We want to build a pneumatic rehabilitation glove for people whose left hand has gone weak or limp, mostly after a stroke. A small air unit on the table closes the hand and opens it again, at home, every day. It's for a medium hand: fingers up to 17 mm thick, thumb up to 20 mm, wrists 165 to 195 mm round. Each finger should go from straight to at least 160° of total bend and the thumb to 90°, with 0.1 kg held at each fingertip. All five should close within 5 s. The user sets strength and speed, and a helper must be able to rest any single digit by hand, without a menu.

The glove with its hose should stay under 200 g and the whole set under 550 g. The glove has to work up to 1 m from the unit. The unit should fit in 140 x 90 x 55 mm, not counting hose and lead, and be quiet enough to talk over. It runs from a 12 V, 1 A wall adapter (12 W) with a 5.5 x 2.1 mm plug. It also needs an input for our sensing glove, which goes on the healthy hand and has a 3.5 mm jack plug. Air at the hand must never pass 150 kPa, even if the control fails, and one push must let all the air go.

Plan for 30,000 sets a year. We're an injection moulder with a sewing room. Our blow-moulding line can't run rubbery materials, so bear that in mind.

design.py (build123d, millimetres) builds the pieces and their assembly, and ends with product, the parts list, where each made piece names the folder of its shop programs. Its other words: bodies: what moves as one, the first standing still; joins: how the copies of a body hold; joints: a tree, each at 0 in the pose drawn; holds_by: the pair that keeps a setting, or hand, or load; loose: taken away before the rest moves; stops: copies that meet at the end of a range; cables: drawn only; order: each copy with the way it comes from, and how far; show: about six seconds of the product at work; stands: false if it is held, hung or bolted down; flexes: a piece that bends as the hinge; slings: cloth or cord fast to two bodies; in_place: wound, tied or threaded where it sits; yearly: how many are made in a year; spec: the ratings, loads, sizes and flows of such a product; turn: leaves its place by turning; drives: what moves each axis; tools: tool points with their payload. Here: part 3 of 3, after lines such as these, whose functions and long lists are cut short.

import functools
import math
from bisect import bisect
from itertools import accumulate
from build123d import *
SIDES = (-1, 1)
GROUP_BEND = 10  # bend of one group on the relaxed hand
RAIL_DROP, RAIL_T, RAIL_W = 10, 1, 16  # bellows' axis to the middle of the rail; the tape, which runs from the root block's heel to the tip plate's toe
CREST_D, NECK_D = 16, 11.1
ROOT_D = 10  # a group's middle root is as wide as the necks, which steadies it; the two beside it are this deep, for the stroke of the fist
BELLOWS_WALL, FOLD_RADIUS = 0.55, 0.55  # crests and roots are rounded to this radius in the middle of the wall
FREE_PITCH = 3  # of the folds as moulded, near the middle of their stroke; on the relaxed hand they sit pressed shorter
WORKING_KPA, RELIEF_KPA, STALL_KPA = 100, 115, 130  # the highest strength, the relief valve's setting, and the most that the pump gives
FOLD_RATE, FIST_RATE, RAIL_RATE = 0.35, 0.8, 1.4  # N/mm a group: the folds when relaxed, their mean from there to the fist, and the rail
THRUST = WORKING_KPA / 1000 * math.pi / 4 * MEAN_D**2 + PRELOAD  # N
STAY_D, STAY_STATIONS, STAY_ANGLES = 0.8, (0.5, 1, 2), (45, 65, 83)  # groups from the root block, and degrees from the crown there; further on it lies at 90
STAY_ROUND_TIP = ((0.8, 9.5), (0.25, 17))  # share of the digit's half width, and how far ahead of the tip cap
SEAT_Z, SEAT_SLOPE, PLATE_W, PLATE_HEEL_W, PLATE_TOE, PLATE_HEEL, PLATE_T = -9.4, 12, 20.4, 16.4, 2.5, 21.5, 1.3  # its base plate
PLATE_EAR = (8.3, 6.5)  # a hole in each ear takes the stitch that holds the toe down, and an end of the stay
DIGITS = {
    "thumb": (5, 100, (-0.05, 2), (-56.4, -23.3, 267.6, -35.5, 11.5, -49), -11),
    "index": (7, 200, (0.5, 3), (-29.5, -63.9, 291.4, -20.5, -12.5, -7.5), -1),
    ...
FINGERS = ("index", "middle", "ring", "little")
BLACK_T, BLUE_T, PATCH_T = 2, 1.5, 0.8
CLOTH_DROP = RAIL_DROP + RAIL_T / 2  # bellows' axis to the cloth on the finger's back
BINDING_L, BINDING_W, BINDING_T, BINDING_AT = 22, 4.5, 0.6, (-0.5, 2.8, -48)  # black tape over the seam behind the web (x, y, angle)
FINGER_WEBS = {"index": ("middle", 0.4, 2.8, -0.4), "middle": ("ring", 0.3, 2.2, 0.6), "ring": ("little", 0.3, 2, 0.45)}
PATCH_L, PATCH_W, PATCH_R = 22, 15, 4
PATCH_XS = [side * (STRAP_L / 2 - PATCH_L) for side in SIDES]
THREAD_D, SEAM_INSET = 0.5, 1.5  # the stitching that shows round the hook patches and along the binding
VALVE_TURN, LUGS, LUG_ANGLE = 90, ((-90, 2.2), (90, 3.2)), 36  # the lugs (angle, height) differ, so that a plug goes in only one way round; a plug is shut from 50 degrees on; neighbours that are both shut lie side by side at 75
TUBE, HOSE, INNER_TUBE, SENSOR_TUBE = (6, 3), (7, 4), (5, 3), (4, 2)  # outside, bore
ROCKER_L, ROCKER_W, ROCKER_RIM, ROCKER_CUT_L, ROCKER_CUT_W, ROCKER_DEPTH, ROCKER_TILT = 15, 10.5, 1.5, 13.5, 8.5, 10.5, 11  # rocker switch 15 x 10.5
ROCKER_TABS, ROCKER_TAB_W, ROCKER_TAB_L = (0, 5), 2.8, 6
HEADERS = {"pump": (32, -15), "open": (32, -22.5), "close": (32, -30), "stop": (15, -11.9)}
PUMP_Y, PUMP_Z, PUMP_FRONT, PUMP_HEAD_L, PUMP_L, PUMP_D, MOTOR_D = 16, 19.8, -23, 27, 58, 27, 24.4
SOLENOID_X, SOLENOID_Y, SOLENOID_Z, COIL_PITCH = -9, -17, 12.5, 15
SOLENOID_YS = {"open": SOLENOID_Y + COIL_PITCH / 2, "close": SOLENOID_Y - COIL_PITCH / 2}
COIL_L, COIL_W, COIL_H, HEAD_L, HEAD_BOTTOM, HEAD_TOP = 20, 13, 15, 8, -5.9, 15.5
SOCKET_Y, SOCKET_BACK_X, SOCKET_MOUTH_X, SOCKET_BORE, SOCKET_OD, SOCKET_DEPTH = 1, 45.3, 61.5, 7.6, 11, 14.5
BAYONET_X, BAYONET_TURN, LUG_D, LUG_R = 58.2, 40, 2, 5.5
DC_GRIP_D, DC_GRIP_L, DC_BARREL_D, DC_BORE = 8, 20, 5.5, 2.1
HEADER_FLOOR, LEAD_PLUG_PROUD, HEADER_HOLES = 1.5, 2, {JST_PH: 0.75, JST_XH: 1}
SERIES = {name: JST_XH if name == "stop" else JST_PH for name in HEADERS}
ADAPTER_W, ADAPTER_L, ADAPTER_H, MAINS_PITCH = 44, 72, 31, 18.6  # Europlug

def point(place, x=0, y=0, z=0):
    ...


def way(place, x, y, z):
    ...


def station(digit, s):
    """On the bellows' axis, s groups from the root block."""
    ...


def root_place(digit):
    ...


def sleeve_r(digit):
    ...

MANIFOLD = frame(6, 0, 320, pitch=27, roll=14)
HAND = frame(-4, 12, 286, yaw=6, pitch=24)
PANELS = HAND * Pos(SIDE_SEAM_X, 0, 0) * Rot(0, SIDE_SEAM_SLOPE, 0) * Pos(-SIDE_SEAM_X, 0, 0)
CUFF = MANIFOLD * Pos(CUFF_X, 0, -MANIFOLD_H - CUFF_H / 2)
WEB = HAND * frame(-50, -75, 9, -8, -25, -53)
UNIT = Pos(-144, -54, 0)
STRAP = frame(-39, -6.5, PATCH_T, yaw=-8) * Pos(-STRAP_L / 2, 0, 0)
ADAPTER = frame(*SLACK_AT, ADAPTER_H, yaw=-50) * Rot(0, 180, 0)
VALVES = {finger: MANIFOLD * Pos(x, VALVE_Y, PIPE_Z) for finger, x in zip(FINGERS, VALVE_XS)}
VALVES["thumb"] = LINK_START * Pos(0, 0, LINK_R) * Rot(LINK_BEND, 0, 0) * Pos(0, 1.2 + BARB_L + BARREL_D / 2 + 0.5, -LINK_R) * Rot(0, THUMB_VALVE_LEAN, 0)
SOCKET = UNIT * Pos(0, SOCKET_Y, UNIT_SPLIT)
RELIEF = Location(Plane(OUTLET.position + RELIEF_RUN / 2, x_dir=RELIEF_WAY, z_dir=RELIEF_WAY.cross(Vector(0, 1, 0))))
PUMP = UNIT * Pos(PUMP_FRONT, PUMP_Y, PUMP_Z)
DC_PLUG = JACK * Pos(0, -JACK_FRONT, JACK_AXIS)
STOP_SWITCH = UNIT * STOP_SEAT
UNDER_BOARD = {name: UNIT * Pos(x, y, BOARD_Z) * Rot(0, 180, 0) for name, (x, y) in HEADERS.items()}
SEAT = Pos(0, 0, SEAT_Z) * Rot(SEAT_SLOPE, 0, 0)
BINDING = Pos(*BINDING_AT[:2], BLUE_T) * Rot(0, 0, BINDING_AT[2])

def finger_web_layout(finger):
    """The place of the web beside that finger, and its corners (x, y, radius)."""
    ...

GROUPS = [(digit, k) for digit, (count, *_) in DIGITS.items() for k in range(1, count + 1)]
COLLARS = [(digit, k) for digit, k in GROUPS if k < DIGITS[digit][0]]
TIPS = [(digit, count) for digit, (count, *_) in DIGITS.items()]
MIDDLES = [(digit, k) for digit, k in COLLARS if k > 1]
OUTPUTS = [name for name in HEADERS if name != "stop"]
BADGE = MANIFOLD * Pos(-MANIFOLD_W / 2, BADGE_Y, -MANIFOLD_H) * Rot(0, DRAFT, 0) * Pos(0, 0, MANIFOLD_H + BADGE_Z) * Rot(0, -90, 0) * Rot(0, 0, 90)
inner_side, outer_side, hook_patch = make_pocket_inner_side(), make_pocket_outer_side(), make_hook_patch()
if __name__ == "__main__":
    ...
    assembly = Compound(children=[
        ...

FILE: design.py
        *[STRAP * Pos(x, 0, -PATCH_T) * hook_patch for x in PATCH_XS],  # Strap hook
    ])

# ================================================================ product
def numbered(name, keys):
    return {key: f"{name}-{n}" for n, key in enumerate(keys, 1)}


def copies(name, count):
    return list(numbered(name, range(count)).values())


def xyz(vector):
    return [round(v, 3) for v in vector]


def link(digit, k):
    return f"{digit} {k}" if k else "hand"


def put(names, place=Location(), direction=(0, 0, 1), travel=30):
    return {"put": [names] if isinstance(names, str) else names, "from": xyz(way(place, *direction)), "travel": travel}


def pushed_on(name):
    # A tube is bent by hand and pushed onto its two barbs
    return {"put": [name], "in_place": "threaded"}


def made(folder, material, finish):
    return {"folder": folder, "material": material, "finish": finish}


def bought(name, material, finish, grams):
    return {"bought": name, "material": material, "finish": finish, "grams": grams}


def hose(size, material, finish):
    return {"bought": f"{material} tube {size[0]} x {size[1]}, cut to length", "material": material, "finish": finish, "flexible": True, "tube": size[0]}


def run(points, first, last):
    """A cable's points with their directions."""
    points = [Vector(at) for at in points]
    ways = [first, *((after - before).normalized() for before, after in zip(points, points[2:])), last]
    return [["hand", xyz(at), xyz(direction)] for at, direction in zip(points, ways)]


def lead(name, side):
    """One core of a pair, from its pump, coil or switch through a loop of slack to its plug."""
    if name == "pump":
        start, first, beside = point(PUMP, PUMP_L + 2.5, -6, side * 5.5 - 1), X, Z
    elif name == "stop":
        start, first, beside = point(STOP_SWITCH, ROCKER_TABS[side > 0], 0, -ROCKER_DEPTH - ROCKER_TAB_L), Y, X
    else:
        start, first, beside = point(UNIT, SOLENOID_X + COIL_L, SOLENOID_YS[name] + side * 0.8 - 4, SOLENOID_Z + 5.5), X, Y
    middle, loop = [point(UNIT, *at) for at in LEAD_LOOPS[name]], []
    for before, at, after in zip([start, *middle], middle, [*middle[1:], UNDER_BOARD[name].position]):
        ahead = (after - before).normalized()
        beside = (beside - ahead * beside.dot(ahead)).normalized()
        loop.append(at + side * 0.7 * beside)
    pitch, *_, height = SERIES[name]
    return {"d": 1, "finish": "red rubber" if side > 0 or name == "stop" else "black rubber", "through": run([start, *loop, point(UNDER_BOARD[name], -side * pitch / 2, 0, height + LEAD_PLUG_PROUD)], first, Z)}


def stay(digit):
    """The cord that keeps a digit's length: knotted in one ear of the root block, oversewn down that side, round the fingertip and back to the other ear."""
    count, radius = DIGITS[digit][0], sleeve_r(digit)
    axis, out = Pos(0, 0, -CLOTH_DROP - radius), radius + STAY_D / 2
    stations = [*zip(STAY_STATIONS, STAY_ANGLES), *[(k, 90) for k in range(3, count + 1)]]
    inner, outer = ([("hand", point(root_place(digit) * SEAT, side * PLATE_EAR[0], PLATE_EAR[1], PLATE_T + STAY_D / 2)),
                     *[(link(digit, int(s)), point(station(digit, s) * axis * Rot(0, side * angle, 0), 0, 0, out)) for s, angle in stations],
                     *[(link(digit, count), point(station(digit, count) * axis, side * share * out, -ahead, 0)) for share, ahead in STAY_ROUND_TIP]] for side in SIDES)
    bodies, points = zip(*inner, *outer[::-1])
    ways = [(after - before).normalized() for before, after in zip((points[0], *points), (*points[1:], points[-1]))]
    return {"d": STAY_D, "finish": BLUE_CLOTH, "through": [[body, xyz(at), xyz(direction)] for body, at, direction in zip(bodies, points, ways)]}


def stitching(body, place, line, finish):
    """A row of stitches along that line."""
    spots = [(edge @ 0, edge % 0) for edge in line.order_edges()] + [(line @ 1, line % 1)]
    return {"d": THREAD_D, "finish": finish, "through": [[body, xyz(point(place, at.X, at.Y, THREAD_D / 2)), xyz(way(place, *ahead))] for at, ahead in spots]}


def fist(digit, share=1.0):
    """The digit's joints, bent by that share of the closed hand's bend."""
    count, bend = DIGITS[digit][:2]
    return {link(digit, k): round(share * bend / count - GROUP_BEND, 1) for k in range(1, count + 1)}


def torques(digit, k):
    """A group's N m about the stays at the working pressure. Peak: relaxed. Rated: at the deepest bend of any digit, where folds and rail spring back."""
    radius, angles = sleeve_r(digit), dict(zip(STAY_STATIONS, STAY_ANGLES))
    drop = lambda s: CLOTH_DROP + radius - (radius + STAY_D / 2) * math.cos(math.radians(angles.get(s, 90)))
    lever = drop(0.5) if k == 1 else (drop(k - 1) + drop(k)) / 2
    bend = math.radians(max(closed / count for count, closed, *_ in DIGITS.values()) - GROUP_BEND)
    spring = bend * (FIST_RATE * lever**2 + RAIL_RATE * (lever - RAIL_DROP) ** 2)
    return {"rated": math.floor(THRUST * lever - spring) / 1000, "peak": math.floor(THRUST * lever) / 1000}


def grasp(share, still=()):
    """All digits closed by that share; the thumb ends earlier, against the index finger."""
    return {joint: angle for digit in DIGITS if digit not in still for joint, angle in fist(digit, share * (0.6 if digit == "thumb" else 1)).items()}


FOOT, PLUG, SEAL = numbered("Collar foot", COLLARS), numbered("Valve plug", DIGITS), numbered("Plug seal", DIGITS)
BELLOWS = numbered("Bellows root", [(digit, 1) for digit in DIGITS]) | numbered("Bellows", MIDDLES) | numbered("Bellows tip", TIPS)
RAIL = {(digit, 1): f"{digit.title()} rail root-1" for digit in DIGITS} | numbered("Rail tape", MIDDLES) | numbered("Rail tip", TIPS)
COLLAR = numbered("Root block", [(digit, 0) for digit in DIGITS]) | numbered("Collar", COLLARS) | numbered("Tip cap", TIPS)
PANEL = {digit: "Thumb panel-1" if digit == "thumb" else "Back panel-1" for digit in DIGITS}

MOUTH = {digit: (digit, DIGITS[digit][2][1]) for digit in DIGITS}  # the link at the pocket's mouth
KNUCKLE_LINK = {digit: (digit, math.ceil(k / 2)) for digit, k in MOUTH.values()}  # each piece of cloth counts with a link about its middle
POCKET_LINK = {digit: (digit, count - 2) for digit, count in TIPS}
KNUCKLE = {digit: f"{digit.title()} knuckle-1" for digit in DIGITS}
POCKET_SIDES = INNER_SIDE, OUTER_SIDE = [{"thumb": f"Thumb pocket {side} side-1"} | numbered(f"Finger pocket {side} side", FINGERS) for side in ("inner", "outer")]
WEBS = {f"{finger.title()} web-1": (finger, other) for finger, (other, *_) in FINGER_WEBS.items()}
CLOTH_LINK = {names[digit]: links[digit] for digit in DIGITS for names, links in ((KNUCKLE, KNUCKLE_LINK), (INNER_SIDE, POCKET_LINK), (OUTER_SIDE, POCKET_LINK))}
CLOTH_LINK |= {name: KNUCKLE_LINK[finger] for name, (finger, _) in WEBS.items()}
BARREL = {digit: "Thumb valve body-1" if digit == "thumb" else "Distributor-1" for digit in DIGITS}
FINGER_TUBES = {finger: f"{finger.title()} tube-1" for finger in FINGERS}
TUBE_ENDS = {
    **{name: ("Distributor-1", COLLAR[finger, 0]) for finger, name in FINGER_TUBES.items()},
    "Thumb link tube-1": ("Thumb valve body-1", COLLAR["thumb", 0]),
    "Thumb loop tube-1": ("Distributor-1", "Thumb valve body-1"),
    "Supply hose-1": ("Distributor-1", "Hose plug-1"),
    "Pressure tube-1": ("Air pump-1", "Solenoid valve-1"),
    "Suction tube-1": ("Air pump-1", "Solenoid valve-1"),
    "Outlet tube-1": ("Solenoid valve-1", "Relief valve-1"),
    "Relief tube-1": ("Relief valve-1", "Hose socket-1"),
    "Sensor tube-1": ("Hose socket-1", "Pressure sensor-1"),
}
BLACK_CLOTH, BLUE_CLOTH, BLACK, WHITE = "#121114 fabric", "#25208a fabric", "#17171a plastic", "#f0ece6 plastic"
BOUGHT_BELLOWS = {"bought": f"blow-moulded bellows {CREST_D} x {NECK_D}, deep roots {ROOT_D}, wall {BELLOWS_WALL}, folds moulded {FREE_PITCH} apart, TPU 80 Shore A, seamless, closed tip, in the digit's length", "material": "TPU", "finish": "#1b1a1c rubber"}
BOUGHT_TAPE = {"bought": f"woven elastic tape {RAIL_W} x {RAIL_T}, hot-cut to the digit's length", "material": "fabric", "finish": "#1c4488 fabric"}
ROCKER_SWITCH = "rectangular rocker switch 15 x 10.5, cut-out 13.5 x 8.5, 1-pole, 3 A"
LEAD_SOCKETS, LEAD_PLUGS = ([*copies(f"Lead {half}", len(OUTPUTS)), f"Stop lead {half}-1"] for half in ("socket", "plug"))
ON_BOARD = ["Power socket-1", "Mirror glove socket-1", "Pressure sensor-1", *LEAD_SOCKETS]
X, Y, Z = Vector(1, 0, 0), Vector(0, 1, 0), Vector(0, 0, 1)
# About 65 mm of lead each, so that the lid tips forward with everything plugged in
LEAD_LOOPS = {"pump": [(42.5, 5.5, 13), (40, 0, 7.5), (30.5, -1.5, 7.5), (24.5, -4, 11.5), (26, -10, 16), (31.5, -14, 21.5)],
              "open": [(19, -10.5, 18.5), (26.5, -9.5, 21), (35, -5.5, 20), (37.5, -6.5, 13), (36.5, -13, 12), (37, -19, 15.5), (34, -21, 21.5)],
              "close": [(18.5, -28, 21.5), (25, -25.5, 21), (29, -16, 15), (31.5, -15, 10.5), (35, -18, 7.5), (35, -24.5, 8.5), (34, -29, 15), (33, -30.5, 22.5)],
              "stop": [(27, -14, 12.5), (30, -8, 6), (25.5, -1, 6), (17.5, -4, 8.5), (14.5, -16, 10), (14.2, -16, 21)]}
MAINS_LEAD_WAY = [(-132, -151, 15), (-130, -191, 3), (-127, -224, 2), (-112, -245, 2), (-88, -247, 2), (-63, -226, 2), (-46, -199, 2), (-8, -165, 3), (28, -141, 11), (45, -127, 15)]

product = {
    "name": "Pneumatic hand rehabilitation glove",
    "yearly": 30000,
    "stands": False,  # the glove is worn
    "pieces": {
        # All "fabric" is nylon-faced neoprene, except the hook tape, the binding, and the rails of woven elastic
        "Back panel": made("back_panel", "fabric", BLACK_CLOTH),
        "Thumb panel": made("thumb_panel", "fabric", BLACK_CLOTH),
        "Palm panel": made("palm_panel", "fabric", BLACK_CLOTH),
        "Cuff": made("cuff", "fabric", BLACK_CLOTH),
        "Cuff hook": made("cuff_hook", "fabric", BLACK_CLOTH),
        "Binding": made("binding", "fabric", "#1c1b22 fabric"),
        "Strap hook": made("hook_patch", "fabric", BLUE_CLOTH),
        **{f"{digit.title()} web": made(f"{digit}_web", "fabric", BLUE_CLOTH) for digit in ("thumb", *FINGER_WEBS)},
        **{f"{digit.title()} knuckle": made(f"{digit}_knuckle", "fabric", BLACK_CLOTH if digit == "thumb" else BLUE_CLOTH) for digit in DIGITS},
        **{f"{name} pocket {side} side": made(f"{name.lower()}_pocket_{side}", "fabric", BLUE_CLOTH) for name in ("Thumb", "Finger") for side in ("inner", "outer")},
        **{name: BOUGHT_TAPE for name in (*[f"{digit.title()} rail root" for digit in DIGITS], "Rail tape", "Rail tip")},
        "Auxiliary strap": made("auxiliary_strap", "fabric", BLUE_CLOTH),
        "Root block": made("root_block", "ABS", BLACK),
        **{name: BOUGHT_BELLOWS for name in ("Bellows root", "Bellows", "Bellows tip")},
        "Collar": made("collar", "ABS", BLACK),
        "Tip cap": made("tip_cap", "ABS", BLACK),
        "Collar foot": made("collar_foot", "acetal (POM)", "#0f3f80 plastic"),
        "Manifold cover": made("manifold_cover", "ABS", BLACK),
        "Manifold base": made("manifold_base", "ABS", BLACK),
        "Distributor": made("distributor", "PC", BLACK),
        "Gallery cap": made("gallery_cap", "PC", BLACK),
        "Thumb valve body": made("thumb_valve_body", "PC", BLACK),
        "Valve plug": made("valve_plug", "HDPE", WHITE),
        "Plug seal": made("plug_seal", "silicone", "#e4e0d8 rubber"),
        "Label": made("label", "PET", "#26252a plastic"),
        "Badge": made("badge", "rubber", "#221d1e rubber"),
        "Hose plug": made("hose_plug", "acetal (POM)", BLACK),
        "Hose socket": made("hose_socket", "acetal (POM)", BLACK),
        "Case bottom": made("case_bottom", "ABS", "#d9d6d2 plastic"),
        "Case top": made("case_top", "ABS", "#d9d6d2 plastic"),
        "Face panel": made("face_panel", "PC", BLACK),  # smoked, so that the digits shine through
        "Keypad": made("keypad", "silicone", "#3d4240 rubber"),  # smoked, so that the lamps shine through
        "Foam sleeve": made("foam_sleeve", "foam", "dark grey foam"),
        "Motor foam": made("motor_foam", "foam", "dark grey foam"),
        "Control board": {"folder": "control_board", "material": "FR4"},
        **{name[:-2]: hose(TUBE, "silicone", BLACK) for name in (*FINGER_TUBES.values(), "Thumb link tube-1", "Thumb loop tube-1")},
        "Supply hose": hose(HOSE, "silicone", BLACK),
        **{f"{name} tube": hose(INNER_TUBE, "silicone", "#e4e0d8 rubber") for name in ("Pressure", "Suction", "Outlet", "Relief")},
        "Sensor tube": hose(SENSOR_TUBE, "silicone", "#e4e0d8 rubber"),
        "Pressure sensor": bought("gauge pressure sensor XGZP6859D, -100 to 200 kPa, I2C, 5 V 5 mA, for boards", "PPS-GF40", BLACK, 0.4),
        "Air pump": bought("diaphragm air and vacuum pump with 370 DC motor 12 V 4.5 W, 3 L/min, +130 / -60 kPa", "steel", "zinc steel", 62),
        "Solenoid valve": bought("block of two 3/2 solenoid air valves, 12 V 1.5 W each, -60 to 150 kPa", "steel", "zinc steel", 34),
        "Relief valve": bought(f"in-line air relief valve with two barbs, opens at {RELIEF_KPA} kPa within 10%", "acetal (POM)", WHITE, 1.2),
        "Intake filter": bought("push-on air filter and silencer in a rubber body", "silicone", WHITE, 0.5),
        "O-ring": {"bought": "ORING 5x1.5", "material": "rubber NBR"},
        "Manifold screw": {"bought": "TAPPING 2.2x6.5"},
        "Board screw": {"bought": "TAPPING 2.2x6.5"},
        "Case screw": {"bought": "TAPPING 2.9x9.5"},
        "Rubber foot": {"bought": "FOOT 10x2"},
        "Power socket": bought("DC barrel socket 5.5 x 2.1, for boards, 24 V 2.5 A", "PBT-GF30", BLACK, 1.65),
        "Mirror glove socket": bought("3.5 mm stereo jack socket CUI SJ1-3533NG, for boards, 16 V 1 A", "PBT-GF30", BLACK, 1.6),
        "Stop switch": bought(ROCKER_SWITCH, "PA6", "#c9c6c2 plastic", 1.4),
        "Stop rocker": bought(ROCKER_SWITCH, "PA6", "#c0281e plastic", 0.5),
        "Lead socket": bought("JST PH header B2B-PH-K, 2 poles, 100 V 2 A", "PA6", WHITE, 0.15),
        "Lead plug": bought("JST PH housing PHR-2 with crimped leads, 100 V 2 A", "PA6", WHITE, 0.1),
        "Stop lead socket": bought("JST XH header B2B-XH-A, 2 poles, 250 V 3 A", "PA6", WHITE, 0.25),
        "Stop lead plug": bought("JST XH housing XHP-2 with crimped leads, 250 V 3 A", "PA6", WHITE, 0.2),
        "Power plug": bought("DC plug 5.5 x 2.1 on the adapter's lead", "PVC", BLACK, 3.5),
        "Mains adapter": bought("double-insulated wall adapter 230 V to 12 V, 1 A, 12 W, with Europlug and lead", "PC", BLACK, 83),
    },
    "bodies": {
        "hand": ["Back panel-1"],
        **{link(*group): [*[names[group] for names in (COLLAR, BELLOWS, RAIL, FOOT) if group in names], *[name for name, at in CLOTH_LINK.items() if at == group]] for group in GROUPS},
        **{f"{digit} plug": [PLUG[digit], SEAL[digit]] for digit in DIGITS},
        "stop rocker": ["Stop rocker-1"],
        "strap": ["Auxiliary strap-1", *copies("Strap hook", 2)],
    },
    "joins": [
        *[["Back panel-1", name, "sew"] for name in ("Thumb panel-1", "Palm panel-1", "Cuff-1", "Binding-1")],
        *[[PANEL[digit], name, "sew"] for digit in DIGITS for name in (COLLAR[digit, 0], RAIL[digit, 1], KNUCKLE[digit])],
        *[["Cuff-1", name, "sew"] for name in ("Thumb panel-1", "Palm panel-1", "Cuff hook-1", "Manifold base-1")],
        *[["Auxiliary strap-1", name, "sew"] for name in copies("Strap hook", 2)],
        *[[RAIL[digit, k], (COLLAR | FOOT)[digit, j], "sew"] for digit, k in GROUPS for j in (k - 1, k)],
        # The feet's stitches go through rail and cloth together, the pocket's mouth is sewn to the knuckle piece, and each web along both its digits; cloth is listed as sewn to the rail at its ends and its middle
        *[[KNUCKLE[digit], RAIL[at], "sew"] for digit in DIGITS for at in (KNUCKLE_LINK[digit], MOUTH[digit])],
        *[[sides[digit], name, "sew"] for digit, count in TIPS for sides in POCKET_SIDES for name in (RAIL[MOUTH[digit]], RAIL[POCKET_LINK[digit]], RAIL[digit, count])],
        *[[INNER_SIDE[digit], OUTER_SIDE[digit], "sew"] for digit in DIGITS],
        *[["Thumb web-1", name, "sew"] for name in ("Back panel-1", KNUCKLE["index"])],
        *[[name, KNUCKLE[end], "sew"] for name, ends in WEBS.items() for end in ends],
        *[[COLLAR[digit, k], name, "snap"] for digit, k in COLLARS for name in (BELLOWS[digit, k], BELLOWS[digit, k + 1], FOOT[digit, k])],
        *[[BELLOWS[digit, 1], COLLAR[digit, 0], "glue"] for digit in DIGITS],  # a digit's only airtight bond
        *[[BELLOWS[tip], COLLAR[tip], "glue"] for tip in TIPS],
        *[[name, end, "press"] for name, ends in TUBE_ENDS.items() for end in ends],  # pushed over barbs
        ["Gallery cap-1", "Distributor-1", "glue"], ["Label-1", "Manifold cover-1", "glue"], ["Badge-1", "Manifold cover-1", "glue"], ["Face panel-1", "Case top-1", "glue"],
        *[[name, "Case bottom-1", "glue"] for name in copies("Rubber foot", 4)],
        *[[name, "Case bottom-1", "snap"] for name in ("Solenoid valve-1", "Stop switch-1")],
        ["Hose plug-1", "Hose socket-1", "snap"],
        ["Foam sleeve-1", "Air pump-1", "glue"], ["Motor foam-1", "Air pump-1", "glue"], ["Intake filter-1", "Solenoid valve-1", "press"],
        *[[name, "Control board-1", "solder"] for name in ON_BOARD],
        # The plugs are held by their sprung contacts and pull out by hand
        *[[plug, socket, "press"] for plug, socket in zip(LEAD_PLUGS, LEAD_SOCKETS)],
        ["Power plug-1", "Power socket-1", "press"],
    ],
    "joints": [
        # A group of folds bends along its whole length, on a hand about the stays; it is listed as one hinge, in the rail under its middle, without the rail's stretch
        *[{"name": link(digit, k), "type": "hinge", "on": link(digit, k - 1), "moves": link(digit, k), "at": xyz(point(station(digit, k - 0.5), 0, 0, -RAIL_DROP)),
           "axis": xyz(way(station(digit, 0), 1, 0, 0)), "range": [-GROUP_BEND, fist(digit)[link(digit, k)]], "flexes": BELLOWS[digit, k]} for digit, k in GROUPS],
        *[{"name": f"{digit} valve", "type": "hinge", "on": "hand", "moves": f"{digit} plug", "at": xyz(VALVES[digit].position), "axis": xyz(way(VALVES[digit], 0, 0, 1)),
           "range": [0, VALVE_TURN], "holds_by": [PLUG[digit], BARREL[digit]]} for digit in DIGITS],  # through the seal that is squeezed between them
        {"name": "stop switch", "type": "hinge", "on": "hand", "moves": "stop rocker", "at": xyz(point(STOP_SWITCH, 0, 0, ROCKER_RIM / 2)), "axis": xyz(way(STOP_SWITCH, 0, 1, 0)),
         "range": [0, 2 * ROCKER_TILT], "holds_by": ["Stop rocker-1", "Stop switch-1"]},
        {"name": "strap", "type": "slide", "on": "hand", "moves": "strap", "at": xyz(STRAP.position), "axis": [0, 0, 1], "range": [0, 20], "loose": True},
    ],
    "stops": [{"joint": f"{digit} valve", "at": at, "between": [PLUG[digit], BARREL[digit]]} for digit in DIGITS for at in (0, VALVE_TURN)],
    "slings": [*[[RAIL[digit, k], link(digit, k - 1), link(digit, k)] for digit, k in GROUPS], *[[name, "hand", link(*MOUTH[digit])] for digit, name in KNUCKLE.items()],
               *[[sides[digit], link(*MOUTH[digit]), link(digit, count)] for digit, count in TIPS for sides in POCKET_SIDES],
               ["Thumb web-1", "hand", link(*KNUCKLE_LINK["index"])], *[[name, *(link(*KNUCKLE_LINK[end]) for end in ends)] for name, ends in WEBS.items()]],
    # The thrust of 13.2 N acts 21.5 mm over the stays and a finger's joints, 13.4 at its first group: 0.28 and 0.18 N m on the relaxed finger, 0.09 and 0.12 N m in the fist.
    # Vacuum of 60 kPa pulls with 5.6 N net on the straight finger, where the rail is slack: 0.12 N m about its joints.
    # The groups of a digit share one pressure, and all digits one pump; each group is listed as a drive of its own
    "drives": [{"joint": link(digit, k), "by": [COLLAR[digit, k - 1], BELLOWS[digit, k]], **torques(digit, k), "speed": 20} for digit, k in GROUPS],
    "tools": [{"on": COLLAR[tip], "at": xyz(point(station(*tip), 0, 0, -CLOTH_DROP - 2 * sleeve_r(tip[0]))), "payload_kg": 0.1} for tip in TIPS],
    # 12 V, 1 A: adapter, its lead, power socket J1, resettable fuse F1, J5 (JST XH; the outputs are PH) and two leads to the stop switch (3 A), reverse diode D1.
    #   Pump motor, 0.38 A: Q1, J2, two leads. Opening coil, 0.13 A: Q2, J3, two leads. Closing coil, 0.13 A: Q3, J4, two leads.
    # 5 V, 60 mA: regulator U1 from the 12 V, for the controller U2, three keys, their lamps, the buzzer, the display and its driver U3, the pressure sensor U5, and the mirror glove's sensor at J6.
    # To close the hand the closing coil draws: filter, pump, relief valve, hose. To open it the opening coil does: hose, pump, filter.
    # Speed is the pump's duty. Strength is a pressure, 20 to 100 kPa or down to -60: U5 reads it at the hose socket, and the pump stops there however many stopcocks are shut.
    # Should that fail, the relief valve opens at 115 kPa.
    # The middle key pauses. The stop switch breaks the 12 V to every drive; with both coils off the hose is open to the filter,
    # so pressure and vacuum both vent. A shut stopcock holds its own digit open to the outside air.
    "cables": [
        {"d": 3.5, "finish": "black rubber", "through": run([point(DC_PLUG, 0, -DC_GRIP_L, 0), *MAINS_LEAD_WAY, point(ADAPTER, 0, -14 - ADAPTER_L / 2, ADAPTER_H / 2)], -Y, way(ADAPTER, 0, 1, 0))},
        *[lead(name, side) for name in HEADERS for side in SIDES],
        *[stay(digit) for digit in DIGITS],
        *[stitching("strap", STRAP * Pos(x, 0, BLUE_T), RectangleRounded(PATCH_L - 2 * SEAM_INSET, PATCH_W - 2 * SEAM_INSET, PATCH_R - SEAM_INSET).wire(), "#1a1668 fabric") for x in PATCH_XS],
        stitching("hand", WEB * BINDING * Pos(0, 0, BINDING_T), Wire(Line((SEAM_INSET - BINDING_L / 2, 0), (BINDING_L / 2 - SEAM_INSET, 0))), "#2c2b33 fabric"),
    ],
    "order": [
        {"put": ["Case bottom-1"]},
        {"group": "valves", "steps": [{"put": ["Solenoid valve-1"]}, put("Intake filter-1", direction=(1, 0, 0))]},
        put("@valves"),
        put(["Stop switch-1", "Stop rocker-1"], STOP_SWITCH),
        {"group": "pump", "steps": [{"put": ["Air pump-1"]}, put(["Foam sleeve-1", "Motor foam-1"], direction=(1, 0, 0), travel=60)]},  # the adhesive foam is wrapped on, not slid
        put("@pump", travel=45),
        {"group": "socket", "steps": [{"put": ["Hose socket-1"]}, pushed_on("Relief tube-1"), put("Relief valve-1", RELIEF, (-1, 0, 0))]},
        put("@socket"),
        *[pushed_on(f"{name} tube-1") for name in ("Pressure", "Suction", "Outlet", "Sensor")],
        {"group": "board", "steps": [{"put": ["Control board-1"]}, put(ON_BOARD, direction=(0, 0, -1))]},
        {"group": "lid", "steps": [{"put": ["Case top-1"]}, put("Face panel-1"), *[put(names, direction=(0, 0, -1)) for names in ("Keypad-1", "@board", copies("Board screw", 4), LEAD_PLUGS)]]},
        put("@lid"),  # the sensor tube is pushed onto the sensor first, with the lid tipped forward
        put(copies("Case screw", 4), direction=(0, 0, -1), travel=45),
        put(copies("Rubber foot", 4), direction=(0, 0, -1)),
        {"group": "distributor", "steps": [{"put": ["Distributor-1"]}, put("Gallery cap-1", MANIFOLD, (1, 0, 0))]},
        *[{"group": digit, "steps": [
            {"put": [KNUCKLE[digit]]},
            *[put(sides[digit], station(digit, count), (0, -1, 0)) for sides in POCKET_SIDES],
            *[put(RAIL[digit, k], station(digit, k - 0.5), travel=15) for k in range(1, count + 1)],  # the tape is laid on from root to tip
            *[put((COLLAR | FOOT)[digit, k], station(digit, k), travel=20) for k in range(count + 1)]]} for digit, (count, *_) in DIGITS.items()],
        *[{"group": f"{digit} plug", "steps": [{"put": [PLUG[digit]]}, put(SEAL[digit], VALVES[digit], (0, 0, -1), 15)]} for digit in DIGITS],
        {"group": "thumb valve", "steps": [{"put": ["Thumb valve body-1"]}, put("@thumb plug", VALVES["thumb"])]},
        {"group": "glove", "steps": [
            {"put": ["Back panel-1"]}, put("Thumb panel-1", PANELS, (0, 0, -1)), put("Palm panel-1", PANELS, (0, 0, -1)), put("Cuff-1", HAND, (0, 1, 0)),
            put("Cuff hook-1", CUFF, (0, 1, 0)),
            *[put(f"@{digit}", station(digit, 0), (0, -0.6, 0.8)) for digit in DIGITS],
            *[put(name, finger_web_layout(finger)[0], (0, -1, -0.3)) for name, finger in zip(WEBS, FINGER_WEBS)],
            put("Thumb web-1", WEB), put("Binding-1", WEB),
            # When all is sewn, each soft bellows is pressed short, and its ends are wetted with cement and let into root block and tip cap; the collars then clip it down
            *[{"put": [BELLOWS[group]], "in_place": "threaded"} for group in GROUPS],
            *[put(COLLAR[group], station(*group), travel=20) for group in COLLARS],
            *[put(names, MANIFOLD) for names in ("Manifold base-1", "@distributor", "Manifold cover-1", copies("Manifold screw", 2), "Label-1", *[f"@{finger} plug" for finger in FINGERS])],
            put("Badge-1", BADGE),
            *[pushed_on(name) for name in (*FINGER_TUBES.values(), "Thumb link tube-1")],
            put("@thumb valve", VALVES["thumb"], (0, 1, 0)),
            pushed_on("Thumb loop tube-1")]},
        {"group": "hose plug", "steps": [{"put": ["Hose plug-1"]}, put("O-ring-1", direction=(-1, 0, 0))]},
        put("@hose plug", direction=(1, 0, 0)) | {"turn": {"at": xyz(SOCKET.position), "axis": [1, 0, 0], "angle": -BAYONET_TURN}},
        pushed_on("Supply hose-1"),
        put("@glove", MANIFOLD, (0, -1, 0)),
        put("Power plug-1", direction=(0, -1, 0)),
        put("Mains adapter-1"),
        {"group": "strap", "steps": [{"put": ["Auxiliary strap-1"]}, put(copies("Strap hook", 2), direction=(0, 0, -1))]},
        put("@strap"),
    ],
    "show": [
        {"move": grasp(0), "seconds": 0.6},
        {"move": grasp(1), "seconds": 1.6},
        {"move": grasp(0), "seconds": 1.6},
        {"move": {"index valve": VALVE_TURN}, "seconds": 0.6},
        {"move": grasp(1, still=("index",)), "seconds": 1.6},
    ],
    "spec": {
        "grams": 470,  # estimate: glove and hose 170, pump unit 210, adapter and strap 90
        "volts": 12,
        "watts": 12,
        "loads": [{"in": "Distributor-1", "bar": STALL_KPA / 100}],
        "flows": [{"of": "air", "bar": WORKING_KPA / 100, "in": xyz(point(SOCKET, SOCKET_BACK_X)), "out": xyz(station(*tip).position), "bore": 1.5,
                   "open": {f"{tip[0]} valve": 0}, "shut": {f"{tip[0]} valve": VALVE_TURN}} for tip in TIPS],
    },
}
